Hand-over after the visit to the spray-equipment supplier.

They want a battery-driven crop-spraying quadcopter that packs down for transport. They sell it on to regional drone brands, who add their own battery packs, pack straps and paintwork, and whose dealers do the repairs with hand tools. Expect 600 a year.

What it must do:
- Carry 20 L or 20 kg of liquid.
- Weigh no more than 15.6 kg without battery and liquid, since one person lifts it out of the van.
- Draw 5.6 kW in loaded hover, and hover 7 minutes on one pack.
- Give 260 N of peak lift at each rotor, for gusts.
- Spray a 3 m swath, empty the tank within 6 minutes, and let the pilot set the droplet size in flight.
- Pack into 950 x 650 x 850 mm (length, width, height) without tools or loose parts.
- Let the crew change pack and tank by hand, from above.
- Let a dealer change a motor without its speed controller, and the other way round.

The pack is given: 14 cells, 51.8 V, 22 Ah, 7 kg, 90 x 210 mm in plan, standing upright. Its lead ends in a plug with two 8 mm contacts at 16 mm centres and four data pins.

It works at 0 to 40 °C in sun, dust and drifting pesticide, lands on stubble, and is hosed down every evening.

Cost aim: 1,900 euros each in parts and labour without the pack, with tooling written off over three years.

Our side: our own assembly hall with machining, sheet-metal and composites shops, and the usual outside suppliers of castings, forgings, mouldings, extrusions, formed and blown plastics, rubber, circuit boards, motors and flight electronics.

The designer's answer:

**1. What the rotors must lift**

I size for 45 kg at take-off: 20 kg of liquid, 7 kg of pack and some growth over the 15.6 kg target. That is 110 N a rotor in hover. Four times 260 N is 1,040 N, 2.4 times the weight.

Power sets the rotor size. A 922 mm rotor sweeps 0.67 m², and its ideal hover power is 110^1.5 / √(2 × 1.225 × 0.67) = 0.9 kW, or 3.6 kW for four. To stay at 5.6 kW, blades, motor and controller together must reach 64%. With 762 mm rotors the ideal figure rises to 4.4 kW and the demand to 78%, which I don't expect to reach.

**2. Weight that disappears in flight**

The tank's weight changes, so it goes near the middle, 38 mm ahead of it, and the pack stands 106 mm behind. Full, they balance: 20 × 38 = 760 against 7 × 106 = 742 kg mm. Empty, the pack moves the centre of gravity back by about 742 / 24.6 = 30 mm, which the rotors trim. A pack behind the tail would move it further.

Two 50 x 30 x 2 mm box rails run either side of tank and pack. Both drop in from above. The tank rests on the rails, and lugs on its belly straddle a guide on each side.

**3. Packing 1.77 m between rotors into 950 mm**

Fixed arms can't fit. Arms that fold down don't fit either: the hinges stand 390 and 450 mm above the ground and an arm is 588 mm long. So the arms swing flat along the body, front ones back and rear ones forward.

On each side the two then overlap. I set the front tubes 60 mm above the rear ones. Less a tube's radius of 20 mm and the 38 mm that a pod hangs down, that leaves only 2 mm. Each hinge pin therefore leans 1 degree, which lifts the front pod about 9 mm as it passes. The front arm must fold first, one side at a time, with the rear rotor turned half round so that its blades point outward, clear of the passing pod.

The blades fold too, and lie along the arms with their tips 163 mm short of the hinge. For the road, a hook-and-loop strap on each side ties four of them down. The brief allows no loose parts, so 140 mm of the strap is screwed to the rail. The other 560 mm goes round the blades and the front tube, which takes about 470 mm, and in flight lies folded against the rail. Left open, it could reach a rotor 340 mm away, so it belongs on the pre-flight list.

**4. A joint that carries 153 N m and opens by hand**

Peak lift bends the hinge with 260 N × 0.588 m = 153 N m. Over a 48 mm joint that is a pull of 3.2 kN. A hand-tightened nut clamps with far less, so clamping alone can't hold it.

The lock is a collar on an M50 x 1.5 thread that is also a close sleeve, 0.1 mm over the stub's nose in diameter, and draws the arm home on a cone of 20 degrees half angle. Stub, socket and collar are 7075, turned and milled. A lever latch would need its own hook and pivot for the 3.2 kN. The leads pass through the middle of the joint. Strength and fatigue of thread, cone and sleeve aren't shown yet; they have to be worked out, then tested.

**5. Arms, and the way into the rails**

The arm is a 40 x 37 mm carbon tube. Where it leaves its socket, 260 × 506 mm / 1,683 mm³ = 78 MPa. Screw holes 7 mm further in weaken it; what the drilled tube stands has to be worked out. A 30 mm tube with the same wall would droop 2.5 times as far.

Each stub lies in an extruded saddle between two 2.5 mm deck plates. At the saddle the moment is 260 × 0.646 = 168 N m, or 3.2 kN along each plate. Screws in clearance holes would slip, so two 5 mm spring pins a face take 1.6 kN each. More pins pass the load from plates to rails.

**6. Motor, bearings and blades**

The motor drives the rotor directly, without gears to seal. At 4,500 rpm for 260 N, hover needs about 2,900 rpm, and 1.4 kW there is 4.6 N m at most, against 5 N m rated. Peak lift needs 10.8 N m against 11, so there is no reserve. I buy stator and magnets and build the rest round two sealed 6001 bearings.

The motor sits on the lid of the controller's box. Its phases pass through a plug that parts as the lid lifts, so either can be changed and the other kept.

The cost aim decides the blades. Laid-up carbon would be lighter, but at 4,800 blades a year moulded PA6-GF30 needs far less labour. A section 10.5 mm thick would void in one shot, so each blade is moulded round a moulded spar. I estimate 4.6 kN of pull at 4,500 rpm, and flutter only from 5,400 rpm; both need testing.

**7. Liquid and leads**

A 5 L/min diaphragm pump under the pack's tray feeds two bought spinning-disc nozzles through 8 mm hose. Disc speed sets the droplet size, which a pressure nozzle couples to flow. The nozzles hang under the rear rotors, 1.3 m apart, in their downwash.

The pack plugs into a distribution board under the rear cover. There each pod's lead starts at a 125 A fuse, since the pod draws 100 A at full thrust and a short would otherwise burn the lead. The fuses are soldered and bedded in silicone like the plug, so a blown one means a new board. The front pods' power leads run inside the rails, the rear ones go straight into their arms.

**8. How 600 a year are made**

- Saddles, straps, pod clamps and rail plugs: own extrusions, sawn and drilled (the clamps also milled and bored), which spares milling their outlines.
- Deck plates and tray: laser-cut sheet, bent where needed.
- Hood and rear cover: ASA, vacuum-formed. Injection tools this size would be shared by only 1,800 sets, so the cost aim rules them out. The shapes have draft and one skin of 2 mm.
- Tank: blow-moulded HDPE, which resists pesticides.
- Blades, lenses, clips, shrouds and brace clamps: injection-moulded, since each aircraft takes two or more.
- Landing loops: 18 x 2 mm tube, bent on one radius.
- Bought: carbon tubes, controllers, pump, nozzles, avionics, plugs, fuses, blade straps and screws.

**9. Order of assembly**

1. Front lower plate with camera and radar, then rails with plugs, the other deck plates, saddles, webs and leg sockets, with their pins. The distribution board goes in with the rear upper plate, under which it hangs.
2. Stubs, harness and avionics.
3. Tray, clips, blade straps, landing loops and brace, then hood and rear cover, which are lifted once more to plug in the arms' leads.
4. Arms: socket and pin, collar, tube, pod clamp, controller, motor, then bell and hub, which share their screws.
5. Motor test, then blades, paired by weight, and nozzles.
6. Tank and hoses.

For service, the tank lifts out once its hose coupling and sensor plug are parted, and bares the hood's rear screws.

**10. Check against the brief**

- 20 L: about 20.4 L by estimate; to be tested by filling.
- 20 kg: to be tested with the rotors' lift; 1,040 N would stand against 437 N at 44.6 kg.
- 15.6 kg net: **missed**. Estimated masses add up to 7.9 (body) + 2 × 1.37 + 2 × 1.76 (arms) + 4 × 0.08 (collars) + 4 × 0.54 (rotors) + 8 × 0.116 (blades) = 17.6 kg, 13% over. Frame, landing gear, tank and arms must lose 2.0 kg, and whatever the changes below add; where has to be worked out.
- 5.6 kW: to be tested; it needs the 64% above. The wiring allows for 115 A, or 6.0 kW.
- 7 minutes: 80% of 22 Ah at 115 A gives 9 minutes; to be tested.
- 260 N a rotor: to be tested; torque has no reserve, and 4,500 rpm at 100 rpm/V takes 45 of the 51.8 V before losses and sag. A stator and winding with reserve in both have to be worked out.
- Swath and droplet size: to be tested.
- Emptying in 6 minutes: 4 minutes at the pump's rating; to be tested with hoses and nozzles.
- Packed size: met as drawn, 851 of 950 mm over the lamps, 588 of 650 mm over the feet, 730 of 850 mm to the filler cap; to be checked again with the changed landing loops, whose feet spread as slanting legs grow.
- No tools: met; collars, clips and straps are worked by hand. No loose parts: met; the blades' two straps stay screwed to the rails.
- Pack: met; for its 90 x 210 mm the bay is 100 mm clear between its lips and about 233 mm between its screw heads, and the board's connector matches its plug.
- Changed by hand, from above: met for the pack, whose plug faces up through the rear cover. **Missed** for the tank: it lifts out upward, but its hose coupling and sensor plug are parted underneath, about 110 mm above the ground. Both must mate with halves fixed to the frame as the tank drops in; that needs testing.
- Motor and controller separately: met; four screws free the lid with the motor, four more the controller, whose power and signal leads unplug under the hood or rear cover.
- Other repairs with hand tools: not shown; which pressed, glued and riveted parts dealers get ready assembled has to be worked out.
- Heat, dust, chemicals and hosing: to be tested.
- Cost: not costed; parts, labour and tooling have to be added up against the 1,900 euros. Extrusions, formed covers and moulded blades serve it.

Weak spots to mend:
- Apart from its hand tightness, only an O-ring's friction keeps a collar from unscrewing, so it belongs on the pre-flight list. Each stub needs a sprung catch that locks the collar and opens by hand; its shape has to be worked out, since a tight collar doesn't stop at the same angle on every joint. The model that follows has none of the changes that this section still asks for, and all of them hold up its release.
- Nothing latches the tank down. It needs a hand latch on each rail; what the latch grips has to be worked out, since the tank has no ledge for it.
- A blade strap left open can reach a rotor. Each needs a keeper that holds it shut in flight; its shape is open.
- With both front arms folded and the rear ones open, the empty aircraft may tip backward onto its nozzles. The rear feet must reach further back; how far has to be worked out.
- The spray discs hang 72 mm above the ground, low for stubble. The landing loops must get taller, for which packing leaves 850 − 730 = 120 mm; stubble tests decide how much.
- There is no stop button: the pilot disarms by radio and pulls the plug. A separate radio stop must cut the controllers, so that nobody reaches past turning rotors; how it reaches all four has to be worked out.

design.py (build123d, millimetres) builds the pieces and their assembly, and ends with product, the parts list, where each made piece names the folder of its shop programs. Its other words: bodies: what moves as one, the first standing still; joins: how the copies of a body hold; joints: a tree, each at 0 in the pose drawn; stops: copies that meet at the end of a range; cables: drawn only; order: each copy with the way it comes from, and how far; show: about six seconds of the product at work; carries: the load of its use; yearly: how many are made in a year; spec: the ratings, loads, sizes and flows of such a product; drives: what moves each axis; tools: tool points with their payload; balances: it walks, flies, swims or balances. Part 1 of 4:

FILE: design.py
"""Crop-spraying quadcopter: 20 L tank, four folding arms, two spinning-disc nozzles. The nose points to -x."""

import functools
import math

from build123d import *


BASE = (Align.CENTER, Align.CENTER, Align.MIN)
SIDES = (-1, 1)  # left, right
CLEAR = {3: 3.4, 4: 4.5, 5: 5.5, 6: 6.6}  # clearance holes, ISO 273
PITCH = {3: 0.5, 4: 0.7, 5: 0.8, 6: 1}
SINK_D = 6.8  # countersink for ISO 10642 M3
RUN_OUT = 2  # plain hole under a blind thread
CLINCH_D, CLINCH_SHANK, CLINCH_BODY, STANDOFF_L, STUD_L = 4.2, 0.9, (6.3, 1.5), 8, 10  # self-clinching M3 nuts, standoffs and studs

# Rails
RAIL_W, RAIL_H, RAIL_WALL, RAIL_R, RAIL_END = 30, 50, 2, 1, 167
RAIL_Y, RAIL_Z = 135, 420
RAIL_BOTTOM, RAIL_TOP = RAIL_Z - RAIL_H / 2, RAIL_Z + RAIL_H / 2
RAIL_IN, RAIL_OUT = RAIL_Y - RAIL_W / 2, RAIL_Y + RAIL_W / 2
PLUG_L, PLUG_W, PLUG_H, PLUG_WAY = 48, 25.5, 45.8, (21.5, 31)
PLUG_X = RAIL_END - PLUG_L / 2
DECK_SCREWS = (0, 16)  # from the plug's middle, outward
DOWEL_D, DOWEL_BORE, DOWEL_L, DOWEL_Y = 5, 3.2, 12, 8  # spring pins, which take the arms' moment from saddle to deck and from deck to rail
RIVET_D, RIVET_L, RIVET_HEAD = {3: 5, 4: 6}, 7, 0.5  # flush rivet nuts, by their thread

# Arms and their hinges; lengths along an arm count from the hinge pin
SPREAD = 51  # of each arm from the keel line
FOLD = 180 - SPREAD
ROLL = 1  # of each hinge about its arm: a front arm rises as it folds and a rear one sinks, so that the pods pass clear
FRONT_HINGE, REAR_HINGE = (-246, 177, 450), (241, 185, 390)
ARM_L, TUBE_D, TUBE_BORE = 588, 40, 37
PIN_Y, PIN_Z, PIN_SPOT, PIN_HOLE, PIN_REAMED = 17, 10, 8, 5, 19.5  # the pivot screw's head seats at PIN_Z
PIN_D, PIN_HEAD, PIN_SLOT, PIN_SHOULDER, PIN_NECK, PIN_L = 4.95, (7, 2.5), (1, 1.2), 19, (3, 1.5), 25
STUB_BACK, STUB_SHOULDER, STUB_NOSE, JOINT_FACE = -78, -38, -14, 17
STUB_WAY, STUB_STEP, NOSE_D, NOSE_BORE, NOSE_ROOM, NOSE_FLOOR = 32, -18, 47.9, 22, 39, -30  # the nose is thin but for the cheeks of its fork
LOCK_D, LOCK_PITCH, LOCK_THREAD, STUB_THREAD = 50, 1.5, 8, 11  # M50 x 1.5
LOCK_RING, RING_X, RING_GROOVE = (44, 1.5), 27, (47.2, 2.2)  # the O-ring in a collar's lip, which brakes it wherever it stands
FORK_W, NOTCH_FLOOR, RELIEF = 12, 9.5, 15.3
TONGUE_W, TONGUE_R, TAB_END = 11.95, 6, 10
FLANGE_END, CONE, SOCKET_D, SOCKET_END = 20, 20, 44.8, 82  # the collar seats on a cone of that half angle
SOCKET_WAY, SOCKET_BORE, TUBE_START, SOCKET_SCREW = 30, 40.2, 27, 75
COLLAR_D, COLLAR_START, COLLAR_END, COLLAR_TAPER, COLLAR_TRAVEL = 56, -22, 30, 4, 41
COLLAR_BORE, COLLAR_WAY, COLLAR_ROOM, COLLAR_RELIEF = 45, 48, 50.5, 4  # it is a sleeve over nose and flange
FLUTES, FLUTE_D, FLUTE_RUN, FLUTE_DEEP, FLUTE_START = 12, 8, 3, 1, -9

# Decks under the covers
DECK_T, DECK_R = 2.5, 2.5
SADDLE_L, SADDLE_W, SADDLE_WALL, SADDLE_POST, SADDLE_WAIST = 40, 62, 3, 9, (5, 15)
SADDLE_U = STUB_SHOULDER - SADDLE_L / 2
SADDLE_RISE = FRONT_HINGE[2] - RAIL_BOTTOM
SADDLE_SCREWS, LAND_SCREW, SADDLE_THREAD = (14, 26.5), 5, 12
STRAP_T, STRAP_EAR, STRAP_SEAT, STRAP_GAP = 4, 16, 8, 1
FRONT_DECK = [(-269, 112), (-200, 168), (-167, 150), (-135, 149), (-135, 121), (-137, 119)]
REAR_NECK, REAR_NECK_R = [(169, 153), (163, 121)], (5, 10)  # the inside corners where a rear plate runs onto a rail, and their radius above, below
REAR_DECK = [(242, 137), (193, 176), REAR_NECK[0], (135, 149), (135, 121), REAR_NECK[1]]
LEG_EAR = 119  # the lower plates run on under the rails to here
TAB_W, TAB_H, TAB_Y, TAB_HOLE, TAB_RELIEF, TAB_REACH = 16, 20, 55, 14, 3, 4
FRONT_TABS, REAR_TABS = (-273.5, -132.5), (160.5, 245.5)
FRONT_WINDOWS = [(-222, 52, 36), (-257, 32, 12)]  # x, y, diameter; on both sides
FRONT_DRAIN = (-161, 88, 16)
REAR_WINDOWS = [(200, 0, 44)]
WEB_X, WEB_L, WEB_T, WEB_SCREWS, WEB_THREAD, WEB_CHORD, WEB_HOLE = (-146, 236), 238, 8, (20, 108), 11, 6, 28
SLOT_R = 6  # at the end of a plate's slot for a stub

# Covers
SKIN, SKIN_R, SKIN_DRAFT, RIM_Z = 2, 5, 1.5, 393
HOOD_FRONT, HOOD_REAR, HOOD_NOSE, HOOD_WIDE, HOOD_WAIST, HOOD_SIDE = -276, -130, 114, (-200, 176), (-166, 160), 157
SHOULDER_Z = 481
CROWN_RIDGE = [(-274, 481), (-198, 529), (-134, 548)]
CROWN_TIP, CROWN_FOOT, CROWN_KNEE, CROWN_EAVE = (-275, 84, SHOULDER_Z), (-133, 124, SHOULDER_Z), (-198, 97, 519), (-134, 120, 537)  # the corners of its flank
CROWN_BEVEL = 42  # of the band between flank and roof
COVER_FRONT, COVER_REAR, COVER_TAIL, COVER_WIDE, COVER_WAIST = 158, 248, 140, (192, 184), (158, 151)
COVER_Z, RIDGE_Z, RIDGE_Y, RIDGE_LEAN = 459, 473, (84, 68), 35
EAR_FRONT, EAR_Y, EAR_TOP = 127, (116, 158), 453
WELL_BACK, WELL_Y, WELL_Z, WELL_LEAN, WELL_R = 206, 49, 452, 15, 8
WINDOW_X, WINDOW_L, WINDOW_W, WINDOW_R = 180, 84, 20, 4
BOSS_AT, BOSS_D, BOSS_TOP = (195, 154), (35, 28), 484
ARCH_R, NOTCH_GAP, SKIN_SCATTER = 27, 0.5, 0.4

# Tank; heights count from the top of the rails
TANK_X, TANK_L, TANK_W, TANK_WALL, TANK_R, TANK_CORNER = -38, 174, 300, 2.5, 8, 20
EAVE, ROOF, ROOF_L, ROOF_END, ROOF_FALL = 180, 227, 86, -102, 22
BELLY_W, BELLY_SIDE, BELLY_FLOOR, BELLY_BLEND, FUNNEL_W = 222, -266, -292, 2, 70
PIT, PIT_R = [(-80, 236), (-54, 192), (8, 192), (34, 236)], 6
HANDLE, HANDLE_W, HANDLE_T, HANDLE_R, HANDLE_BLEND = [(60, 233), (-73, 233), (-96, 196)], 32, 25, 9, 3
NECK_D, NECK_L, NECK_LEAN, NECK_AT, NECK_BLEND, BEAD_Z, BEAD_R = 120, 96, 20, (112, 259), 5, -25, 1.2
THREAD_PITCH, THREAD_TURNS, THREAD_H, THREAD_LAND, THREAD_FLANK, GROOVE_H, GROOVE_W, THREAD_LIFT = 4, 1.5, 1.8, 0.9, 15, 2.1, 2.5, 0.35
NECK_START, SPOUT_D, SPOUT_END, SPOUT_HOLE, SPOUT_START, SPOUT_R = -16.5, 38, -312, 20, 7, 5
PANEL, PANEL_DEEP = [(20, 156), (90, 156), (90, 50), (60, 24), (20, 24)], 2.5
RIB_W, RIB_PITCH, RIB_TOP, RIB_FOOT, RIB_DEEP = 22, 37, 152, 14, 2
CAP_D, CAP_H, CAP_WALL, CAP_RIBS, CAP_BORE, CAP_RELIEF, DISH_D, DISH_DEEP = 128, 24, 3, 36, 120.6, (124.4, 10), 98, 7
CAP_LEAD = 1.6  # the chamfer at the mouth; both ends of the thread run out at 45 degrees and leave no feather
VENT_D, AIR_HOLES, AIR_D, AIR_PCD = 4, 4, 2, 9  # seat of the umbrella valve, and the holes that it covers
GASKET_D, GASKET_T, GASKET_FITTED, GASKET_BORE = 124.6, 2, 1.6, 110
GUIDE, GUIDE_R, GUIDE_SCREWS, GUIDE_SLOT = (34, 48, 7), 5, [(-6, 15), (6, -15)], (18, 4, 6)
GUIDE_BEVEL, GUIDE_FLANK, GUIDE_PLAY = 5, 30, 1
LUG, LUG_R, LUG_TOPS = (26, 23, 6.5), 4.5, {1: -4, -1: -28}  # two lugs straddle each guide, the rear one above the front one, since a groove would not leave the mould

# Battery tray
TRAY_X, TRAY_L, TRAY_T, TRAY_R, TRAY_Z, TRAY_TOP, TRAY_WALL, TRAY_LIP = 106, 106, 1.5, 1.5, 246, 441, 100, 14
TRAY_SIDE_L, TRAY_SIDE_Z = TRAY_L - 2 * TRAY_T, TRAY_Z + TRAY_T + TRAY_R
TRAY_SCREWS = [(x, z) for x in (68, TRAY_X) for z in (408, 432)]
FLOOR_SCREW_Y, FLOOR_SCREW_Z, FLOOR_LIP, STRIP_W = 110.5, (264, 330), 25, 32
PUMP_AT, PUMP_SCREWS = (106, 20), (56, 38)
BATTERY_PAD, BATTERY_PAD_X = (8, 200, 3), 44  # they keep the pack off the pump's screws
METER_Y, METER_Z, METER_SCREWS, METER_OUT, TEE_RISE = 86, 276, 32, 23, 44

# Landing gear
LEG_D, LEG_WALL, LEG_R, BRACE_WALL = 18, 2, 36, 1.5
LEG_TOP = (PLUG_X, RAIL_Y, RAIL_BOTTOM - DECK_T)
LEG_KNEE, LEG_TOE, ARCH_FOOT, ARCH_TOP, ARCH_RISE = 345, (305, 271), 169, 126, 40
SLEEVE_D, SLEEVE_BORE, SLEEVE_L, SLEEVE_X = 46, 17.5, 62, 217
LEG_BOSS, LEG_FLATS, LEG_BOSS_H, LEG_FLANGE, LEG_FLANGE_R, LEG_SCREW, LEG_BOLT, LEG_SEAT = 25, 23, 30, (46, 28, 5), 6, (17, 8), 17, 18.2
BRACE_Z, BRACE_BACK = 219, 14
TEE_R, TEE_L, TEE_ARM, TEE_GAP, TEE_EAR, TEE_BOLT = 12, 46, 40, 0.5, 3.5, 15.5
TEE_LEG_EAR, TEE_ARM_EAR, TEE_EAR_W, TEE_BOSS, TEE_BOSS_H = 14, 31, 8, 7, 7.5

# Clips for the folded arms, and what hangs on the nose and the rail
CLIP_X, CLIP_W, CLIP_WALL, CLIP_JAW, CLIP_MOUTH, CLIP_LIP, CLIP_SCREW = -68, 20, 5, 6.5, 34, 6, 5
BRACKET_X, BRACKET_W, BRACKET_T, BRACKET_FOOT, BRACKET_H = -282, 44, 3, 44, 54
BRACKET_BOLT, BRACKET_SCREW = (-248, 12), (42, 14)
CAMERA, RADAR = (26, 96, 34), (16, 62, 76)
ANTENNA_X, ANTENNA_SCREWS, ANTENNA_L = -91, (404, 416), 165
BELT_X, BELT, BELT_FOLD, BELT_SCREW = 44, (140, 25, 2), (96, 25, 14), 61  # the strap that holds the folded blades on the road, as it lies in flight

# Pod; its origin is where the rotor's axis meets the tube's, +x outward
CLAMP_START, CLAMP_END, CLAMP_D, CLAMP_BORE, PAD_W, PAD_Z = -45, 46, 46, 40.05, 42, 23
SLIT, LUG_W, FOOT_W, FOOT_T, FOOT_Z, FOOT_END = 2, 16, 32, 3, -37, 34
PINCH_X, PINCH_Z, LOCK_X, LENS_SCREW_X = (-33, -5, 25), -28.5, (-9, 9), 41
EYE_X, EYE_Z, EYE_W, TRIM_Z, TRIM_R = (-21, 28), (-11, 17), 8, -23.5, 4
WAIST_X, WAIST_L, WAIST_Y = [(a + b) / 2 for a, b in zip(PINCH_X, PINCH_X[1:])], 16, 11.5  # between the pinch screws the lug is pierced and the foot notched
TUBE_END, LEAD_X, LEAD_D, TUBE_NOTCH = 35, 18, 25, (26, 14)  # a pod plug passes the holes, and the leads leave by the notch as the pod slides off
DROP_X, DROP_W, DROP_L = 40.5, 6, 9  # the notches in clamp, lens and hanger through which a nozzle's lead drops
FOOT_SCREWS = [(x, s * 12) for x in PINCH_X[1:] for s in SIDES]
BOX_START, BOX_END, BOX_W, BOX_H, BOX_WALL, BOX_R = -76, 56, 56, 20, 2.5, 5
BOX_X, BOX_L, LID_Z, LID_T = (BOX_START + BOX_END) / 2, BOX_END - BOX_START, PAD_Z + BOX_H, 4
BOX_SCREWS, BOX_THREAD, BOX_NOTCH = [(x, s * 17.5) for x in (-38, 38) for s in SIDES], 6.5, (18, 10, 1.5)
LID_SCREWS, LID_THREAD = [(x, s * 23) for x in (BOX_START + 5, BOX_END - 5) for s in SIDES], 10
FINS, FIN_PITCH, FIN_GAP, FIN_DEEP = 6, 2.8, 1.2, 1
ESC, ESC_Z, ESC_BASE, ESC_WELL = (108, 44, 9.5), PAD_Z + BOX_WALL, 2, 8
PHASE_X, PHASE_PLUG, PHASE_PRESS, PHASE_PITCH, PHASE_D, LID_HOLE = -41, (10, 26), 0.1, 7.5, 5, 20
SHROUD_X, SHROUD, SHROUD_WALL, SHROUD_GAP, SHROUD_SCREWS, HATCH = -62, (26, 36, 16), 2, 2, [(-62, s * 22) for s in SIDES], (-65, 12, 24)
CORNER_R, ROOF_R = 4, 3  # outside radii of the shroud and the lamp's tab, in plan and round the roof; inside they are one wall less
MOTOR_Z = LID_Z + LID_T
CARRIER_D, CARRIER_T, CARRIER_PCD, COLUMN_D, COLUMN_TOP, COLUMN_WAY = 56, 7, 44, 36, 82, 25
STATOR_D, STATOR_H, STATOR_Z, TEETH, POLES = 96, 20, 58, 36, 42
BEARING, BEARING_Z, INNER_RING = (12, 28, 8), (51, 74), 17  # 6001-2RS
SPACER_D, SPACER_BORE, SPACER_L = 16, 12.1, BEARING_Z[1] - BEARING_Z[0] - BEARING[2]
BELL_D, BELL_Z, BELL_SEAM, BELL_TOP, BELL_ROOF, YOKE_BORE, BELL_ROOM = 104, 52, 84, 94, 3, 101, 98
BELL_SHOULDER, BELL_CROWN = (100, 92), 88  # the band with the vents leans in to this diameter and height; the top is flat inside the crown
YOKE_SEAT, YOKE_PRESS = 5.5, 0.08
VENTS, VENT_Z, VENT_H, VENT_CUTTER, VENT_REACH, VENT_RUN = 14, 85.5, 5, 16, 53.5, 2  # a slot cutter leaves their ends square
SHAFT_FLANGE, SHAFT_TOP, SHAFT_THREAD, SHAFT_PILOT, PRESS = (40, 4), 98, 11, 11.97, 0.02
HUB_D, HUB_T, HUB_PCD, HUB_BORE, POST_D, POST_TOP, PIVOT = 44, 5, 31, 12.1, 28, 106, 36
ROOT_D, ROOT_T, ROOT_L, ROOT_HEEL = 32, 11, 14, 15.6  # the gate is cut off a flat at the heel
BUSH_D, BUSH_BORE, BUSH_L, ROOT_HOLE, SHIM_T = 12, 5.2, 12.8, 12.2, 0.8
PLATE_Z, PLATE_T, PLATE_W, PLATE_BEVEL, BRIDGE_H = POST_TOP + BUSH_L, 6, 24, (5.5, 30), 8  # the bevel's width and slope
STOW, STOP = 93, 94  # a blade's angle from straight as stowed, and at the plate's bridge
BRIDGE_L = 2 * (PIVOT - (ROOT_D / 2 + PLATE_W / 2 * math.sin(math.radians(STOP - 90))) / math.cos(math.radians(STOP - 90)))
BLADE_RING, BLADE_RING_GROOVE = (17, 2), (2.6, 1.4)  # the O-ring whose friction keeps a blade folded
BLADE = [  # station, leading edge, trailing edge, pitch angle, thickness, land at the edges; full, and thickest near the nose, so that it holds its pitch
    (14, 15, 15, 0, 10.4, 6), (42, 18, 21, 9, 10.5, 3.4), (65, 21, 30, 18, 9.2, 1.6), (95, 24, 39, 21, 8, 0.8), (125, 24, 39, 20, 7.5, 0.8), (170, 22, 33, 18, 6.6, 0.8),
    (230, 19, 28, 15, 5.6, 0.8), (300, 16, 22, 13, 4.4, 0.8), (360, 13, 18, 11, 3.2, 0.8), (403, 10, 15, 10, 2.4, 0.8), (425, 7, 12, 10, 1.8, 0.8)]
SPAR = [  # likewise, and its lift from the chord; the blade is moulded round it, since its full section would void in one shot
    (14, 12.5, 12.5, 0, 4, 3.2, 0), (42, 15, 14.5, 9, 4.4, 1.8, 0.7), (65, 18, 15, 18, 4, 1.4, 0.8), (95, 20, 15, 21, 3.4, 1.2, 0.8), (125, 20, 12, 20, 3, 1.2, 0.9), (170, 18, 9, 18, 2.4, 1.2, 0.9),
    (230, 15, 4, 15, 1.8, 1.2, 0.7), (270, 13, 1, 14, 1.4, 1.2, 0.8)]
SPAR_ROOT, SPAR_EYE, SPAR_PIPS, SPAR_KEYS, SPAR_PIN = (26, 4), 16, (0, 10), [(x, 4) for x in range(50, 230, 30)], 3  # the skins join through the keys
LENS_D, LENS_H, LENS_WALL, LENS_SPIGOT, LENS_TAB, LENS_RIBS, LENS_PIN_HOLE = 44, 22, 2, (39.8, 10), (20, 18, 12), 8, 3.1

# Spray nozzles, under the rear pods
NOZZLE_X, HANGER, HANGER_WALL, HANGER_BOLT, HANGER_RAKE, DISC_Z = 8, (76, 38, 40), 3, -62, 28, -312
HANGER_SLOT = 4.6  # across the clamp's slit, which can still be drawn shut
STALK, INLET, KNOB, BAND, FEED = (36, 26), (-17, -100), (22, 6, 10), (-37, -72, 14), (-25.5, -178, -240)  # FEED: the clear tube from stalk to head
NUT_H, NOZZLE_PLUG_AT, NOZZLE_PLUG_L = 12, (42, 22, -84), 48
HOSE_D, HOSE_LEAN, TIE_U = 8, 45, (215, 330)

BOARD_X, BOARD, BOARD_R, BOARD_GAP, BOARD_SCREWS = 199, (64, 160, 2), 4, STANDOFF_L - DECK_T, [(x, s * y) for x, y in ((171, 36), (227, 72)) for s in SIDES]
BOARD_Z = RAIL_TOP - BOARD_GAP - BOARD[2]
PLUG_AT, PLUG_PINS, PLUG_HOLE, DATA_PINS, DATA_HOLE = (WINDOW_X + 2, 0), 16, 8.2, 2.5, 0.95
POD_FUSES, FUSE = [(186, 23), (186, 33)], (12, 7, 6)  # on the board, in the upper plate's window
POD_SOCKETS, XT120, XT120_PINS, XT120_BACK, XT120_HOLE, XT120_DATA = [(179, 64), (219, 30)], (21, 30, 11), 11, 9, 4.2, -1  # front pods, rear pods
SPRAY_SOCKETS, MR30, MR30_PINS, MR30_HOLE = [(198, -47), (198, 47), (199, -9), (198, 68)], (6, 14, 12), 3.5, 1.9  # nozzles, pump, power module
SIGNAL_SOCKETS, SIGNAL = [(199, 10), (198, -68)], (6, 20, 10)  # flow meter, flight controller
JOINER_AT, JOINER_L = (-196, 44), 40
PILOT_X, PILOT, POWER_AT, POWER, RADIO_AT, RADIO, GNSS_X = -205, (72, 48, 25), (-158, 56), (34, 53, 14), (-160, -56), (41, 51, 13), -152
UPPER = RAIL_TOP + DECK_T


def sin(angle):
    return math.sin(math.radians(angle))


def cos(angle):
    return math.cos(math.radians(angle))


def tan(angle):
    return math.tan(math.radians(angle))


def facing(at, way):
    """A place whose +z points that way: a screw's head stands toward it."""
    return Plane(at, z_dir=way).location


def circle_of(count, diameter, start=45):
    return [(diameter / 2 * cos(start + 360 * k / count), diameter / 2 * sin(start + 360 * k / count)) for k in range(count)]


def mirrored(half):
    """A whole outline from its right half."""
    return half + [(x, -y) for x, y in reversed(half)]


def turned(profile, axis=Axis.Z):
    """A round body from its (radius, length) outline."""
    along_x = axis == Axis.X
    with BuildPart() as body:
        with BuildSketch(Plane.XZ):
            with BuildLine():
                Polyline([(h, r) if along_x else (r, h) for r, h in profile], close=True)
            make_face()
        revolve(axis=axis)
    return body.part


def bores(places, diameter, depth, point=False):
    """Drills at each place, along its -z; a blind hole ends in the drill's point."""
    tip = diameter / 2 / tan(59) if point else 0
    drill = turned([(0, 0), (diameter / 2, 0), (diameter / 2, -depth), (0, -depth - tip)])
    return [place * drill for place in places]


def tapped(places, size, depth):
    """Blind threads with their run-out."""
    core = (size - PITCH[size]) / 2
    drill = turned([(0, 0), (size / 2, 0), (size / 2, -depth), (core, -depth), (core, -depth - RUN_OUT), (0, -depth - RUN_OUT - core / tan(59))])
    return [place * drill for place in places]


def sunk(places, depth):
    """Countersunk M3 holes."""
    drill = turned([(0, 0), (SINK_D / 2, 0), (CLEAR[3] / 2, (CLEAR[3] - SINK_D) / 2), (CLEAR[3] / 2, -depth), (0, -depth)])
    return [place * drill for place in places]


def faceted(planes, inset, radius):
    """A convex body behind (point, outward normal) planes, drawn in by inset, with rounded edges."""
    with BuildPart() as body:
        Box(1600, 1600, 1600)
        for point, normal in planes:
            way = Vector(normal).normalized()
            split(bisect_by=Plane(Vector(point) - way * radius, z_dir=way), keep=Keep.BOTTOM)
        offset(amount=radius - inset)
    return body.part


def wall(a, b, z=RIM_Z, lean=SKIN_DRAFT):
    """The leaning wall that stands on the line a to b and faces to its left."""
    way = Vector(a[1] - b[1], b[0] - a[0], 0).normalized()
    return (a[0], a[1], z), (way.X, way.Y, tan(lean))


def both(*planes):
    """Planes and their twins on the left side."""
    return [((p[0], s * p[1], p[2]), (n[0], s * n[1], n[2])) for p, n in planes for s in SIDES]


# ---------------------------------------------------------------- where the arms stand
ARMS = ["front left", "front right", "rear left", "rear right"]
ENDS = [(end, side) for end in (-1, 1) for side in SIDES]  # -1 is the front
CLOCKWISE = [end == side for end, side in ENDS]


def hinge_place(end, side):
    """On the arm's axis beside the pin: +x outward, +z up."""
    x, y, z = FRONT_HINGE if end < 0 else REAR_HINGE
    return Plane((x, side * y, z), x_dir=(end * cos(SPREAD), side * sin(SPREAD), 0), z_dir=(0, 0, 1)).location


HINGES = [hinge_place(*corner) for corner in ENDS]
JOINTS = [place * Rot((0 if end == side else 180) - side * ROLL, 0, 0) for place, (end, side) in zip(HINGES, ENDS)]  # the pin on the side toward which the arm folds
SADDLES = [place * Pos(SADDLE_U, 0, 0) * Rot(0 if end < 0 else 180, 0, 0) for place, (end, side) in zip(HINGES, ENDS)]  # the rear ones hang
PODS = [place * Pos(ARM_L, 0, 0) for place in HINGES]
SADDLE_HOLES = [(a * SADDLE_SCREWS[0], b * SADDLE_SCREWS[1]) for a in SIDES for b in SIDES]
LAND_HOLES, SADDLE_DOWELS = ([(a * LAND_SCREW, b * SADDLE_SCREWS[1]) for b in SIDES] for a in (1, -1))
FOLDED = [joint * Pos(0, PIN_Y, 0) * Rot(0, 0, FOLD) * Pos(0, -PIN_Y, 0) for joint in JOINTS]


def spot(place, x=0, y=0, z=0):
    return (place * Pos(x, y, z)).position


def way_of(place, x=0, y=0, z=0):
    return spot(place, x, y, z) - place.position


# ---------------------------------------------------------------- frame
PLUGS = [Pos(e * PLUG_X, s * RAIL_Y, RAIL_Z) * Rot(0, 0, 90 - 90 * e) for e, s in ENDS]
LEG_HOLES = [(a * LEG_SCREW[0], b * LEG_SCREW[1]) for a in SIDES for b in SIDES]
PLUG_SCREWS = [(u, 0) for u in DECK_SCREWS], LEG_HOLES  # above, below
PLUG_DOWELS = [[(u, s * DOWEL_Y) for s in SIDES] for u in (sum(DECK_SCREWS) / 2, 0)]


def above_and_below(spots, top, bottom):
    return [Pos(x, y, top) for x, y in spots[0]] + [facing((x, y, bottom), (0, 0, -1)) for x, y in spots[1]]


RAIL_HOLES, RAIL_DOWELS = ([Pos(e * PLUG_X, 0, 0) * Rot(0, 0, 90 - 90 * e) * place for e in SIDES for place in above_and_below(spots, RAIL_H / 2, -RAIL_H / 2)] for spots in (PLUG_SCREWS, PLUG_DOWELS))


def nut_holes(side):
    """(place, thread) of each rivet nut in a rail, which lies about its own middle."""
    flank = lambda x, z, way, size: (facing((x, way * RAIL_W / 2, z), (0, way, 0)), size)
    inner = [flank(x, z - RAIL_Z, -side, 4) for x, z in TRAY_SCREWS] + [flank(TANK_X + side * x, z, -side, 3) for x, z in GUIDE_SCREWS]
    return inner + [flank(x + u * reach, 0, side, 4) for x, reach in ((CLIP_X, CLIP_SCREW), (BELT_X, BELT_SCREW)) for u in SIDES] + [flank(ANTENNA_X, z - RAIL_Z, side, 3) for z in ANTENNA_SCREWS if side < 0]


def rail(side):
    seats = {size: turned([(0, 0), (d / 2 + RIVET_HEAD, 0), (d / 2, -RIVET_HEAD), (d / 2, -RAIL_WALL - 1), (0, -RAIL_WALL - 1)]) for size, d in RIVET_D.items()}
    with BuildPart() as part:
        with BuildSketch(Plane.YZ):
            RectangleRounded(RAIL_W, RAIL_H, RAIL_R)
            Rectangle(RAIL_W - 2 * RAIL_WALL, RAIL_H - 2 * RAIL_WALL, mode=Mode.SUBTRACT)
        extrude(amount=RAIL_END, both=True)
        add(bores(RAIL_HOLES, CLEAR[4], RAIL_WALL + 1) + bores(RAIL_DOWELS, DOWEL_D, RAIL_WALL + 1), mode=Mode.SUBTRACT)
        add([place * seats[size] for place, size in nut_holes(side)], mode=Mode.SUBTRACT)
    return part.part


def make_left_rail():
    return rail(-1)


def make_right_rail():
    return rail(1)


PLUG_HOLES, PLUG_SEATS = (above_and_below(spots, PLUG_H / 2, -PLUG_H / 2) for spots in (PLUG_SCREWS, PLUG_DOWELS))


def plug_section():
    with BuildSketch() as section:
        RectangleRounded(PLUG_W, PLUG_H, 1.5)
        RectangleRounded(*PLUG_WAY, 2, mode=Mode.SUBTRACT)
    return section.sketch


def make_rail_plug():
    """Fills a rail's end, takes the deck's screws and pins, and lets the leads through"""
    with BuildPart() as part:
        extrude(Plane.YZ * plug_section(), PLUG_L / 2, both=True)
        add(bores(PLUG_HOLES, 4, PLUG_H / 2) + bores(PLUG_SEATS, DOWEL_D, PLUG_H / 2), mode=Mode.SUBTRACT)
    return part.part


def saddle_section():
    top = RAIL_H - SADDLE_RISE
    with BuildSketch() as void:
        with Locations((0, SADDLE_WALL - SADDLE_RISE)):
            Rectangle(SADDLE_W - 2 * SADDLE_POST, RAIL_H - 15, align=(Align.CENTER, Align.MIN))
        Circle(TUBE_D / 2 + SADDLE_WALL, mode=Mode.SUBTRACT)
        fillet(void.vertices(), 1.5)
    with BuildSketch() as section:
        with Locations((0, top)):
            Rectangle(SADDLE_W, RAIL_H, align=(Align.CENTER, Align.MAX))
        Circle(TUBE_D / 2, mode=Mode.SUBTRACT)
        add(void.sketch, mode=Mode.SUBTRACT)
        with Locations([(s * SADDLE_W / 2, top - RAIL_H / 2) for s in SIDES]):
            RectangleRounded(2 * SADDLE_WAIST[0], SADDLE_WAIST[1], 3, mode=Mode.SUBTRACT)
    return section.sketch


SADDLE_TAPS, SADDLE_SEATS = (above_and_below(spots, RAIL_H - SADDLE_RISE, -SADDLE_RISE) for spots in ((SADDLE_HOLES + LAND_HOLES, SADDLE_HOLES), (SADDLE_DOWELS, SADDLE_DOWELS)))


def make_stub_saddle():
    """Stands between two deck plates and cradles a stub"""
    with BuildPart() as part:
        extrude(Plane.YZ * saddle_section(), SADDLE_L / 2, both=True)
        add(tapped(SADDLE_TAPS, 4, SADDLE_THREAD) + bores(SADDLE_SEATS, DOWEL_D, DOWEL_L - 1, point=True), mode=Mode.SUBTRACT)
    return part.part


def strap_section():
    with BuildSketch() as section:
        Circle(TUBE_D / 2 + STRAP_T)
        Rectangle(SADDLE_W, STRAP_EAR, align=(Align.CENTER, Align.MIN))
        with Locations((0, STRAP_GAP)):
            Rectangle(SADDLE_W, TUBE_D, align=(Align.CENTER, Align.MAX), mode=Mode.SUBTRACT)
        Circle(TUBE_D / 2, mode=Mode.SUBTRACT)
        with Locations([(s * SADDLE_SCREWS[1], STRAP_EAR) for s in SIDES]):
            Rectangle(STRAP_SEAT, TUBE_D, align=(Align.CENTER, Align.MIN), mode=Mode.SUBTRACT)
    return section.sketch


STRAP_HOLES = [Pos(x, y, STRAP_EAR) for x, y in SADDLE_HOLES] + [Pos(0, 0, TUBE_D / 2 + STRAP_T)]


def make_stub_strap():
    """Clamps a stub in its saddle"""
    with BuildPart() as part:
        extrude(Plane.YZ * strap_section(), SADDLE_L / 2, both=True)
        add(bores(STRAP_HOLES, CLEAR[4], STRAP_EAR + 1), mode=Mode.SUBTRACT)
    return part.part


WEB_HOLES = [facing((s * x, e * RAIL_H / 2, WEB_T / 2), (0, e, 0)) for e, s in ENDS for x in WEB_SCREWS]  # the lower edge first


def make_deck_web():
    """Stands across each deck between its plates, so that they don't rack when one arm lifts more than the other"""
    near, far, top = WEB_SCREWS[0] + WEB_CHORD, WEB_SCREWS[1] - WEB_CHORD, RAIL_H / 2 - WEB_CHORD
    with BuildSketch() as windows:
        Polygon((near, -top), (far - WEB_CHORD, -top), (near, top - WEB_CHORD), align=None)
        Polygon((far, top), (near + WEB_CHORD, top), (far, WEB_CHORD - top), align=None)
        fillet(windows.vertices(), 3)
        mirror(about=Plane.YZ)
    with BuildPart() as part:
        with BuildSketch():
            Rectangle(WEB_L, RAIL_H)
            Circle(WEB_HOLE / 2, mode=Mode.SUBTRACT)
            add(windows.sketch, mode=Mode.SUBTRACT)
        extrude(amount=WEB_T)
        add(tapped(WEB_HOLES, 4, WEB_THREAD), mode=Mode.SUBTRACT)
    return part.part


def deck_spots(places, end, holes):
    return [tuple(spot(place, x, y))[:2] for place, (e, _) in zip(places, ENDS) if e == end for x, y in holes]


def deck_dowels(end, lower):
    return [Pos(x, y, DECK_T) for x, y in deck_spots(SADDLES, end, SADDLE_DOWELS) + deck_spots(PLUGS, end, PLUG_DOWELS[lower])]


def deck_outline(end, lower):
    """A deck plate's outline. The plate on the stubs' side is slotted for them; a lower one has ears for the legs."""
    with BuildSketch() as outline:
        Polygon(*mirrored(FRONT_DECK if end < 0 else REAR_DECK)[::end], align=None)
        if end > 0:
            fillet([outline.vertices().sort_by_distance(corner)[0] for corner in mirrored(REAR_NECK)], REAR_NECK_R[lower])
        if lower:
            with Locations([(end * PLUG_X, s * RAIL_Y) for s in SIDES]):
                Rectangle(2 * (PLUG_X - LEG_EAR), RAIL_W - 2)
        if lower == (end > 0):
            for place, (e, _) in zip(HINGES, ENDS):
                if e == end:
                    with Locations(Pos(0, 0, -place.position.Z) * place * Pos(STUB_BACK - SLOT_R, 0, 0)):
                        RectangleRounded(-STUB_BACK, TUBE_D + 1, SLOT_R, align=(Align.MIN, Align.CENTER), mode=Mode.SUBTRACT)
                        with Locations((STUB_SHOULDER - STUB_BACK + SLOT_R - 0.5, 0)):
                            Rectangle(-STUB_BACK, SADDLE_W + 10, align=(Align.MIN, Align.CENTER), mode=Mode.SUBTRACT)
            with Locations(deck_spots(SADDLES, end, LAND_HOLES)):
                Circle(CLEAR[4] / 2, mode=Mode.SUBTRACT)
        with Locations(deck_spots(SADDLES, end, SADDLE_HOLES) + deck_spots(PLUGS, end, PLUG_SCREWS[lower]) + [(WEB_X[end > 0], s * y) for s in SIDES for y in WEB_SCREWS]):
            Circle(CLEAR[4] / 2, mode=Mode.SUBTRACT)
        with Locations([Pos(0, 0, -DECK_T) * place for place in deck_dowels(end, lower)]):
            Circle(DOWEL_D / 2, mode=Mode.SUBTRACT)
    return outline.sketch


def angle_section(thickness, radius, foot, height):
    """A bent angle: the corner's outside lies at the origin, the foot runs to -x and the flange up."""
    corner = radius + thickness
    with BuildSketch() as section:
        with BuildLine():
            Polyline((0, corner), (0, height), (-thickness, height), (-thickness, corner))
            CenterArc((-corner, corner), radius, -90, 90)
            Polyline((-corner, thickness), (-foot, thickness), (-foot, 0), (-corner, 0))
            CenterArc((-corner, corner), corner, -90, 90)
        make_face()
    return section.sketch


def tab_places(end):
    """The outside foot of each tab that a cover is screwed to, +x outward."""
    return [Pos(x, s * TAB_Y, 0) * Rot(0, 0, 90 - 90 * way) for x, way in zip(FRONT_TABS if end < 0 else REAR_TABS, SIDES) for s in SIDES]


def tab_holes(end):
    return [place * facing((0, 0, TAB_HOLE), (1, 0, 0)) for place in tab_places(end)]


def lower_deck(end, holes):
    """A lower plate with its four bent tabs"""
    root = DECK_T + DECK_R + TAB_REACH
    with BuildPart() as tab:
        extrude(Plane.XZ * angle_section(DECK_T, DECK_R, root, TAB_H), TAB_W / 2, both=True)
    with BuildPart() as part:
        with BuildSketch():
            add(deck_outline(end, True))
            with Locations(tab_places(end)):
                Rectangle(2 * root, TAB_W + 2 * TAB_RELIEF, mode=Mode.SUBTRACT)
            for x, y, d in holes:
                with Locations((x, y)):
                    Circle(d / 2, mode=Mode.SUBTRACT)
        extrude(amount=DECK_T)
        add([place * tab.part for place in tab_places(end)])
        add(bores(tab_holes(end), CLINCH_D, DECK_T + 1), mode=Mode.SUBTRACT)
    return part.part


def make_front_lower_plate():
    bolts = [(BRACKET_BOLT[0], s * BRACKET_BOLT[1], CLEAR[4]) for s in SIDES]
    return lower_deck(-1, bolts + [(x, s * y, d) for x, y, d in (FRONT_WINDOWS[1], FRONT_DRAIN) for s in SIDES] + [(PILOT_X, 0, 50)])


def make_rear_lower_plate():
    return lower_deck(1, REAR_WINDOWS + [(204, s * 56, 34) for s in SIDES])


def make_front_upper_plate():
    """Carries the avionics"""
    with BuildPart() as part:
        with BuildSketch():
            add(deck_outline(-1, False))
            for x, y, d in FRONT_WINDOWS:
                with Locations([(x, s * y) for s in SIDES]):
                    Circle(d / 2, mode=Mode.SUBTRACT)
            with Locations([(FRONT_DRAIN[0], s * (FRONT_DRAIN[1] + 10)) for s in SIDES]):
                Circle(FRONT_DRAIN[2] / 2, mode=Mode.SUBTRACT)
        extrude(amount=DECK_T)
    return part.part


def make_rear_upper_plate():
    """The distribution board hangs under it, open to its window"""
    with BuildPart() as part:
        with BuildSketch():
            add(deck_outline(1, False))
            with Locations((WINDOW_X + 4, 0)):
                RectangleRounded(WINDOW_W + 8, BOARD_SCREWS[1][1] * 2 - 14, WINDOW_R, mode=Mode.SUBTRACT)
            with Locations((WINDOW_X + 6, 0)):
                RectangleRounded(WINDOW_W, WINDOW_L + 4, WINDOW_R, mode=Mode.SUBTRACT)
            with Locations(BOARD_SCREWS):
                Circle(CLINCH_D / 2, mode=Mode.SUBTRACT)
        extrude(amount=DECK_T)
    return part.part


# ---------------------------------------------------------------- covers
def hood_body(inset):
    front, rear = wall((HOOD_FRONT, 0), (HOOD_FRONT, 1)), wall((HOOD_REAR, 1), (HOOD_REAR, 0))
    floor, shoulder = ((0, 0, RIM_Z - 30), (0, 0, -1)), ((0, 0, SHOULDER_Z), (0, 0, 1))
    nose = [front, floor, shoulder, ((HOOD_WAIST[0] + 20, 0, 0), (1, 0, 0)), *both(wall((HOOD_FRONT, HOOD_NOSE), HOOD_WIDE), wall(HOOD_WIDE, HOOD_WAIST))]
    waist = [rear, floor, shoulder, ((HOOD_WIDE[0], 0, 0), (-1, 0, 0)), *both(wall(HOOD_WAIST, (HOOD_REAR, HOOD_SIDE)))]
    roof = [((a[0], 0, a[1]), (a[1] - b[1], 0, b[0] - a[0])) for a, b in zip(CROWN_RIDGE, CROWN_RIDGE[1:])]
    band = through(CROWN_KNEE, CROWN_EAVE, Vector(CROWN_EAVE) + (0, -cos(CROWN_BEVEL), sin(CROWN_BEVEL)))
    forehead = [front, rear, ((0, 0, SHOULDER_Z - 20), (0, 0, -1)), *roof, *both(through(CROWN_TIP, CROWN_FOOT, CROWN_KNEE), band)]
    crown = [((CROWN_KNEE[0] - 30, 0, 0), (-1, 0, 0)), rear, ((0, 0, SHOULDER_Z - 30), (0, 0, -1)), *roof, *both(through(CROWN_KNEE, CROWN_FOOT, CROWN_EAVE), band)]
    with BuildPart() as body:
        for planes in (nose, waist, forehead, crown):
            add(faceted(planes, inset, SKIN_R))
    return body.part


def through(a, b, c):
    """The plane through three points that faces to the right."""
    normal = (Vector(b) - Vector(a)).cross(Vector(c) - Vector(a))
    return a, tuple(normal * math.copysign(1, normal.Y))


def arches(end):
    """Openings for the stubs, open toward the rim so that the cover lifts off."""
    with BuildPart() as arch:
        with BuildSketch(Plane.YZ.offset(STUB_SHOULDER - 2)):
            Circle(ARCH_R)
            Rectangle(2 * ARCH_R, RAIL_H + 20, align=(Align.CENTER, Align.MAX))
        extrude(amount=20)
    return [place * arch.part for place, (e, _) in zip(HINGES, ENDS) if e == end]


def cover_holes(end):
    """The heads are drawn on the thickest skin that forming gives"""
    return [Pos(0, 0, RAIL_BOTTOM - DECK_T) * place * Pos(0, 0, SKIN + SKIN_SCATTER) for place in tab_holes(end)]


def make_hood():
    with BuildPart() as part:
        add(hood_body(0))
        add(hood_body(SKIN), mode=Mode.SUBTRACT)
        split(bisect_by=Plane.XY.offset(RIM_Z))
        add(arches(-1), mode=Mode.SUBTRACT)
        with Locations([(HOOD_REAR, s * RAIL_Y, RAIL_TOP + NOTCH_GAP) for s in SIDES]):
            Box(16, RAIL_W + 2 * NOTCH_GAP, 2 * RAIL_H, align=(Align.CENTER, Align.CENTER, Align.MAX), mode=Mode.SUBTRACT)
        add(bores([place * Pos(0, 0, 1) for place in cover_holes(-1)], CLEAR[3], SKIN + 2), mode=Mode.SUBTRACT)
    return part.part


def cover_inside():
    front, rear = wall((COVER_FRONT, 0), (COVER_FRONT, 1)), wall((COVER_REAR, 1), (COVER_REAR, 0))
    floor = ((0, 0, RIM_Z - 30), (0, 0, -1))
    main = [front, rear, floor, ((0, 0, COVER_Z), (0, 0, 1)), *both(wall(COVER_WAIST, COVER_WIDE), wall(COVER_WIDE, (COVER_REAR, COVER_TAIL)))]
    ridge = [wall((COVER_FRONT + 5, 0), (COVER_FRONT + 5, 1), COVER_Z, 20), rear, ((0, 0, COVER_Z - 12), (0, 0, -1)), ((0, 0, RIDGE_Z), (0, 0, 1)), front,
             *both(wall((COVER_FRONT, RIDGE_Y[0]), (COVER_REAR, RIDGE_Y[1]), RIDGE_Z, RIDGE_LEAN))]
    ear = [wall((EAR_FRONT, 0), (EAR_FRONT, 1)), ((COVER_WIDE[0], 0, 0), (1, 0, 0)), floor, ((0, 0, EAR_TOP), (0, 0, 1)),
           wall((0, EAR_Y[1]), (1, EAR_Y[1])), wall((1, EAR_Y[0] - 1), (0, EAR_Y[0] - 1))]
    well = [((0, 0, WELL_Z), (0, 0, -1)), ((0, 0, RIDGE_Z + 20), (0, 0, 1)), ((EAR_FRONT, 0, 0), (-1, 0, 0)),
            wall((WELL_BACK, 1), (WELL_BACK, 0), WELL_Z, -WELL_LEAN), *both(wall((0, WELL_Y), (1, WELL_Y), WELL_Z, -WELL_LEAN))]
    with BuildPart() as boss:
        add(turned([(0, COVER_Z - 6), (BOSS_D[0] / 2 + 1 - SKIN, COVER_Z - 6), (BOSS_D[1] / 2 - SKIN, BOSS_TOP - SKIN), (0, BOSS_TOP - SKIN)]))
        fillet(boss.edges().filter_by(GeomType.CIRCLE).sort_by(Axis.Z)[-1], SKIN_R - 1 - SKIN)
    right = faceted(ear, SKIN, SKIN_R - 1)
    with BuildPart() as body:
        add(faceted(main, SKIN, SKIN_R))
        add(faceted(ridge, SKIN, SKIN_R))
        add([right, right.mirror(Plane.XZ)])
        add([Pos(BOSS_AT[0], s * BOSS_AT[1], 0) * boss.part for s in SIDES])
        add(faceted(well, -SKIN, WELL_R), mode=Mode.SUBTRACT)
    return body.part


def cover_notches():
    with BuildSketch() as notches:
        with Locations([(EAR_FRONT + 15, s * (RAIL_OUT + NOTCH_GAP - 20)) for s in SIDES]):
            RectangleRounded(50, 40, 6.5)
    return notches.sketch


def cover_window():
    with BuildSketch() as window:
        with Locations((WINDOW_X, 0)):
            RectangleRounded(WINDOW_W, WINDOW_L, WINDOW_R)
    return window.sketch


def make_rear_cover():
    inside = cover_inside()
    with BuildPart() as part:
        add(inside)
        offset(amount=SKIN)
        add(inside, mode=Mode.SUBTRACT)
        split(bisect_by=Plane.XY.offset(RIM_Z))
        add(arches(1), mode=Mode.SUBTRACT)
        extrude(Plane.XY.offset(RAIL_TOP + NOTCH_GAP) * cover_notches(), -2 * RAIL_H, mode=Mode.SUBTRACT)
        extrude(Plane.XY.offset(WELL_Z + 1) * cover_window(), -SKIN - 2, mode=Mode.SUBTRACT)
        add(bores([place * Pos(0, 0, 1) for place in cover_holes(1)], CLEAR[3], SKIN + 2), mode=Mode.SUBTRACT)
    return part.part


# ---------------------------------------------------------------- tank
NECK = Pos(0, *NECK_AT) * Rot(-NECK_LEAN, 0, 0)  # the middle of the filler's rim


def fore_and_aft(*planes):
    return [((s * p[0], p[1], p[2]), (s * n[0], n[1], n[2])) for p, n in planes for s in SIDES]


def dent(outline, deep):
    """A shallow recess with flanks at 30 degrees; it opens toward +z."""
    with BuildPart() as body:
        extrude(Plane.XY.offset(-deep) * outline, deep + 1, taper=-60)
    return body.part


def ridge(root, start, turns=THREAD_TURNS, height=THREAD_H, land=THREAD_LAND, flank=THREAD_FLANK):
    """A coarse right-hand thread on that diameter, or the groove for it, in half turns from the +y side."""
    foot, crest = root / 2 - 0.2, root / 2 + height
    half = land / 2 + (crest - foot) * tan(flank)
    with BuildPart() as body:
        with BuildSketch(Plane.XZ):
            Polygon((foot, -half), (crest, -land / 2), (crest, land / 2), (foot, half), align=None)
        sweep(path=Edge.make_helix(THREAD_PITCH, THREAD_PITCH / 2, crest), is_frenet=True)
    return [Pos(0, 0, start + k * THREAD_PITCH / 2) * Rot(0, 0, 90 + 180 * k) * body.part for k in range(round(2 * turns))]


LUG_FACE = BELLY_W / 2 + LUG[2]
LUG_X = GUIDE[0] / 2 + GUIDE_PLAY + (LUG_FACE - RAIL_IN + GUIDE[2] - GUIDE_BEVEL) * tan(GUIDE_FLANK)


def tank_lug(way):
    """On the belly's right side, behind or in front of the guide, whose bevel it meets."""
    side, top, c, s = BELLY_W / 2, LUG_TOPS[way], cos(GUIDE_FLANK), sin(GUIDE_FLANK)
    return faceted([((0, LUG_FACE, 0), (0, 1, 0)), ((0, side - 2 * LUG_R, 0), (0, -1, 0)), ((way * LUG_X, LUG_FACE, 0), (-way * c, s, 0)), ((way * (LUG_X + LUG[0]), LUG_FACE, 0), (way, 1, 0)),
                    ((0, side, top), (0, s, c)), ((0, side, top - LUG[1]), (0, s, -c))], 0, LUG_R)

def tank_body(neck=0):
    """The tank's outside without its threads; neck lengthens the filler."""
    half, corner = TANK_L / 2, TANK_CORNER
    ends = fore_and_aft(((half, 0, 0), (1, 0, 0)))
    sides = lambda width: both(((0, width / 2, 0), (0, 1, 0))) + both(*fore_and_aft(((half, width / 2 - corner, 0), (1, 1, 0))))
    upper = [*ends, *sides(TANK_W), ((0, 0, 0), (0, 0, -1)), ((0, 0, ROOF), (0, 0, 1)), *fore_and_aft(((half, 0, EAVE), (ROOF - EAVE, 0, half - ROOF_L / 2))),
             ((0, ROOF_END, ROOF), (0, EAVE - ROOF, TANK_W / 2 + ROOF_END)), ((0, TANK_W / 2, EAVE - 4), (0, sin(ROOF_FALL), cos(ROOF_FALL)))]
    belly = [*ends, *sides(BELLY_W), ((0, 0, 20), (0, 0, 1)), ((0, 0, BELLY_FLOOR), (0, 0, -1)),
             *both(((0, BELLY_W / 2, BELLY_SIDE), (0, BELLY_SIDE - BELLY_FLOOR, (FUNNEL_W - BELLY_W) / 2)))]
    lugs = [tank_lug(way) for way in SIDES]
    with BuildSketch(Plane.YZ) as pit:
        Polygon(*PIT, align=None)
        fillet(pit.vertices().group_by(Axis.Y)[0], TANK_R)
    with BuildPart() as handle:
        with BuildLine() as spine:
            FilletPolyline([(0, y, z) for y, z in HANDLE], radius=HANDLE_T)
        with BuildSketch(Plane((0, *HANDLE[0]), x_dir=(1, 0, 0), z_dir=(0, -1, 0))):
            RectangleRounded(HANDLE_W, HANDLE_T, HANDLE_R)
        sweep(path=spine.line)
    with BuildPart() as spout:
        add(turned([(0, BELLY_FLOOR + 10), (SPOUT_D / 2, BELLY_FLOOR + 10), (SPOUT_D / 2, SPOUT_END), (0, SPOUT_END)]))
        fillet(spout.edges().filter_by(GeomType.CIRCLE).sort_by(Axis.Z)[0], SPOUT_R)
    with BuildSketch() as panel:
        Polygon(*PANEL[::-1], align=None)
        offset(amount=-4, kind=Kind.INTERSECTION)
        fillet(panel.vertices(), 6)
    with BuildSketch() as rib:
        with Locations((0, (RIB_TOP + RIB_FOOT) / 2)):
            SlotOverall(RIB_TOP - RIB_FOOT - 6, RIB_W - 6, rotation=90)
    panels = [Plane.YZ.offset(half) * dent(panel.sketch, PANEL_DEEP)]
    panels += [panels[0].mirror(Plane.XZ)]
    ribs = [Plane.XZ.offset(TANK_W / 2) * Pos(k * RIB_PITCH, 0, 0) * dent(rib.sketch, RIB_DEEP) for k in (-1, 0, 1)]
    with BuildPart() as body:
        add(faceted(upper, 0, TANK_R))
        extrude(pit.sketch, TANK_L, both=True, mode=Mode.SUBTRACT)
        fillet(body.edges(Select.NEW), PIT_R)
        add(faceted(belly, 0, TANK_R))
        fillet(body.edges(Select.NEW), BELLY_BLEND)
        add(lugs + [lug.mirror(Plane.XZ) for lug in lugs])
        add(NECK * turned([(0, neck), (NECK_D / 2, neck), (NECK_D / 2, -NECK_L), (0, -NECK_L)]))
        fillet(body.edges(Select.NEW), NECK_BLEND)
        add(handle.part)
        fillet(body.edges(Select.NEW), HANDLE_BLEND)
        add(spout.part)
        fillet(body.edges(Select.NEW), BELLY_BLEND)
        add([Rot(0, 0, turn) * recess for turn in (0, 180) for recess in panels + ribs], mode=Mode.SUBTRACT)
    return body.part


def tank_threads():
    """On filler and spout, and the bead under the cap."""
    neck = [*ridge(NECK_D, NECK_START), Pos(0, 0, BEAD_Z) * Torus(NECK_D / 2 - 0.2, BEAD_R, mode=Mode.PRIVATE)]
    return [NECK * each for each in neck] + ridge(SPOUT_D, SPOUT_END + SPOUT_START)


def make_tank():
    threads = tank_threads()
    with BuildPart() as part:
        add(tank_body())
        offset(amount=-TANK_WALL, openings=part.faces().sort_by_distance(NECK.position)[0])
        for each in threads:
            add(each)
        add(bores([facing((0, 0, SPOUT_END), (0, 0, -1))], SPOUT_HOLE, TANK_WALL + 1), mode=Mode.SUBTRACT)
    return part.part


def cap_moulding():
    """The gasket's seat lies at z = 0."""
    r, w, dish, skirt, bore = CAP_D / 2, CAP_WALL, DISH_D / 2, CAP_WALL - CAP_H, CAP_BORE / 2
    with BuildPart() as rib:
        with BuildSketch(Plane.XY.offset(skirt)):
            with Locations((r - 0.1, 0)):
                Rectangle(3, 5)
        extrude(amount=CAP_H - 4, taper=1.5)
    with BuildPart() as part:
        add(turned([(VENT_D / 2, w - DISH_DEEP), (dish - 4, w - DISH_DEEP), (dish, w), (dish + 6, w), (dish + 6.2, w + 2), (dish + 8.3, w + 2), (dish + 8.5, w), (r - 2, w), (r - 0.35, w - 1.5),
                    (r, skirt), (bore + 0.35 + CAP_LEAD, skirt), (bore + 0.35, skirt + CAP_LEAD), (bore, 0), (dish + 2, 0), (dish - 2, -DISH_DEEP), (VENT_D / 2, -DISH_DEEP)]))
        with PolarLocations(0, CAP_RIBS):
            add(rib.part)
        add(bores([Pos(x, y, 0) for x, y in circle_of(AIR_HOLES, AIR_PCD)], AIR_D, DISH_DEEP), mode=Mode.SUBTRACT)
    return part.part


CAP_START = NECK_START - GASKET_FITTED + THREAD_LIFT - 2 * THREAD_PITCH  # of the groove, in front of the rim


def make_tank_cap():
    groove, (relief, wide) = ridge(NECK_D, CAP_START, THREAD_TURNS + 3, GROOVE_H, GROOVE_W, 0), CAP_RELIEF
    with BuildPart() as part:
        add(cap_moulding())
        add(turned([(NECK_D / 2, 0), (relief / 2, 0), (relief / 2, -wide), (NECK_D / 2, (NECK_D - relief) / 2 - wide)]), mode=Mode.SUBTRACT)
        for each in groove:
            add(each, mode=Mode.SUBTRACT)
    return part.part


def make_cap_gasket():
    with BuildPart() as part:
        Cylinder(GASKET_D / 2, GASKET_T, align=BASE)
        Hole(GASKET_BORE / 2)
    return part.part


def make_tank_guide():
    """Its bevel leads the tank in, and stops it fore and aft by the lugs on its belly."""
    with BuildPart() as part:
        with BuildSketch():
            RectangleRounded(*GUIDE[:2], GUIDE_R)
        extrude(amount=GUIDE[2] - GUIDE_BEVEL)
        extrude(part.faces().sort_by(Axis.Z)[-1], GUIDE_BEVEL, taper=GUIDE_FLANK)
        with BuildSketch():
            with Locations([(s * GUIDE_SLOT[2], 0) for s in SIDES]):
                SlotOverall(*GUIDE_SLOT[:2], rotation=90)
        extrude(amount=GUIDE[2], mode=Mode.SUBTRACT)
        add(sunk([Pos(x, y, GUIDE[2]) for x, y in GUIDE_SCREWS], GUIDE[2]), mode=Mode.SUBTRACT)
    return part.part


# ---------------------------------------------------------------- battery tray and nose brackets
def channel(width, heights, length):
    """A bent channel along y, open toward +z, with its front and rear heights."""
    front, rear = (Pos(width / 2, 0) * angle_section(TRAY_T, TRAY_R, width / 2, height) for height in heights)
    with BuildSketch() as section:
        add([front.mirror(Plane.YZ), rear])
    with BuildPart() as body:
        extrude(Plane.XZ * section.sketch, length / 2, both=True)
    return body.part


TRAY_MID = (TRAY_TOP + TRAY_SIDE_Z) / 2


def make_tray_side():
    """Its y is the aircraft's z; it has both rows of holes, and fits either rail."""
    with BuildPart() as part:
        add(channel(TRAY_SIDE_L, (TRAY_LIP, TRAY_LIP), TRAY_TOP - TRAY_SIDE_Z))
        with BuildSketch():
            with Locations((0, RAIL_Z - TRAY_MID)):
                with Locations([(s * x, 0) for s in SIDES for x in (12, 26)]):
                    SlotOverall(26, 6, rotation=90)
            with Locations((0, 372 - TRAY_MID)):
                with GridLocations(27, 0, 3, 1):
                    SlotOverall(30, 11, rotation=90)
            with Locations((0, 303 - TRAY_MID)):
                with GridLocations(44, 48, 2, 2):
                    SlotOverall(38, 27, rotation=90)
            with Locations(sorted({(s * (x - TRAY_X), z - TRAY_MID) for s in SIDES for x, z in TRAY_SCREWS})):
                Circle(CLEAR[4] / 2)
        extrude(amount=TRAY_T, mode=Mode.SUBTRACT)
        add(bores([facing((TRAY_SIDE_L / 2, z - TRAY_MID, RAIL_IN - FLOOR_SCREW_Y), (1, 0, 0)) for z in FLOOR_SCREW_Z], 3, TRAY_SIDE_L), mode=Mode.SUBTRACT)
    return part.part


PUMP_HOLES = [(a * PUMP_SCREWS[0] / 2, b * PUMP_SCREWS[1] / 2) for a in SIDES for b in SIDES]
METER_HOLES = [facing((TRAY_L / 2, METER_Y + s * METER_SCREWS / 2, METER_Z - TRAY_Z), (1, 0, 0)) for s in SIDES]


def slanted_slots():
    with BuildSketch() as slots:
        with GridLocations(22, 0, 9, 1):
            SlotOverall(22, 9, rotation=60)
    return slots.sketch


def make_tray_strip():
    """Keeps the battery off the tank."""
    with BuildPart() as part:
        with BuildSketch():
            RectangleRounded(2 * RAIL_IN, STRIP_W, 3)
            add(slanted_slots(), mode=Mode.SUBTRACT)
            with GridLocations(2 * FLOOR_SCREW_Y, 0, 2, 1):
                Circle(CLEAR[3] / 2, mode=Mode.SUBTRACT)
        extrude(amount=TRAY_T)
    return part.part


def make_tray_floor():
    """The sides' studs slide into its open slots; their nuts lie outside, so that the bay is smooth."""
    with BuildPart() as part:
        add(channel(TRAY_L, (FLOOR_LIP, TRAY_WALL), 2 * RAIL_IN))
        with BuildSketch():
            with GridLocations(18, 38, 5, 6):
                SlotOverall(26, 7, rotation=90)
        extrude(amount=TRAY_T, mode=Mode.SUBTRACT)
        add(bores([Pos(PUMP_AT[0] - TRAY_X + x, PUMP_AT[1] + y, TRAY_T) for x, y in PUMP_HOLES], CLEAR[4], TRAY_T), mode=Mode.SUBTRACT)
        with BuildSketch(Plane.YZ):
            with Locations((0, FLOOR_SCREW_Z[1] - TRAY_Z)):
                add(slanted_slots())
            with Locations((0, 47)):
                with GridLocations(46, 0, 3, 1):
                    RectangleRounded(34, 40, 6)
            with Locations([(s * RAIL_IN, z - TRAY_Z) for s in SIDES for z in FLOOR_SCREW_Z]):
                SlotCenterToCenter(2 * (RAIL_IN - FLOOR_SCREW_Y), CLEAR[3])
        extrude(amount=TRAY_L, both=True, mode=Mode.SUBTRACT)
        add(bores(METER_HOLES, CLINCH_D, TRAY_T + 1), mode=Mode.SUBTRACT)
    return part.part


def make_nose_bracket():
    """One stands up for the camera, one hangs down for the radar."""
    with BuildPart() as part:
        extrude(Plane.XZ * angle_section(BRACKET_T, BRACKET_T, BRACKET_FOOT, BRACKET_H), BRACKET_W / 2, both=True)
        add(bores([Pos(BRACKET_X - BRACKET_BOLT[0], s * BRACKET_BOLT[1], BRACKET_T) for s in SIDES], CLEAR[4], BRACKET_T), mode=Mode.SUBTRACT)
        add(bores([facing((0, s * BRACKET_SCREW[1], BRACKET_SCREW[0]), (1, 0, 0)) for s in SIDES], CLEAR[3], BRACKET_T), mode=Mode.SUBTRACT)
    return part.part


def in_clip(k):
    """Where a folded tube's axis passes the clip: out from the rail, and up."""
    start, way = FOLDED[k].position, way_of(FOLDED[k], x=1)
    point = start + way * ((CLIP_X - start.X) / way.X)
    return abs(point.Y) - RAIL_OUT, point.Z - RAIL_Z
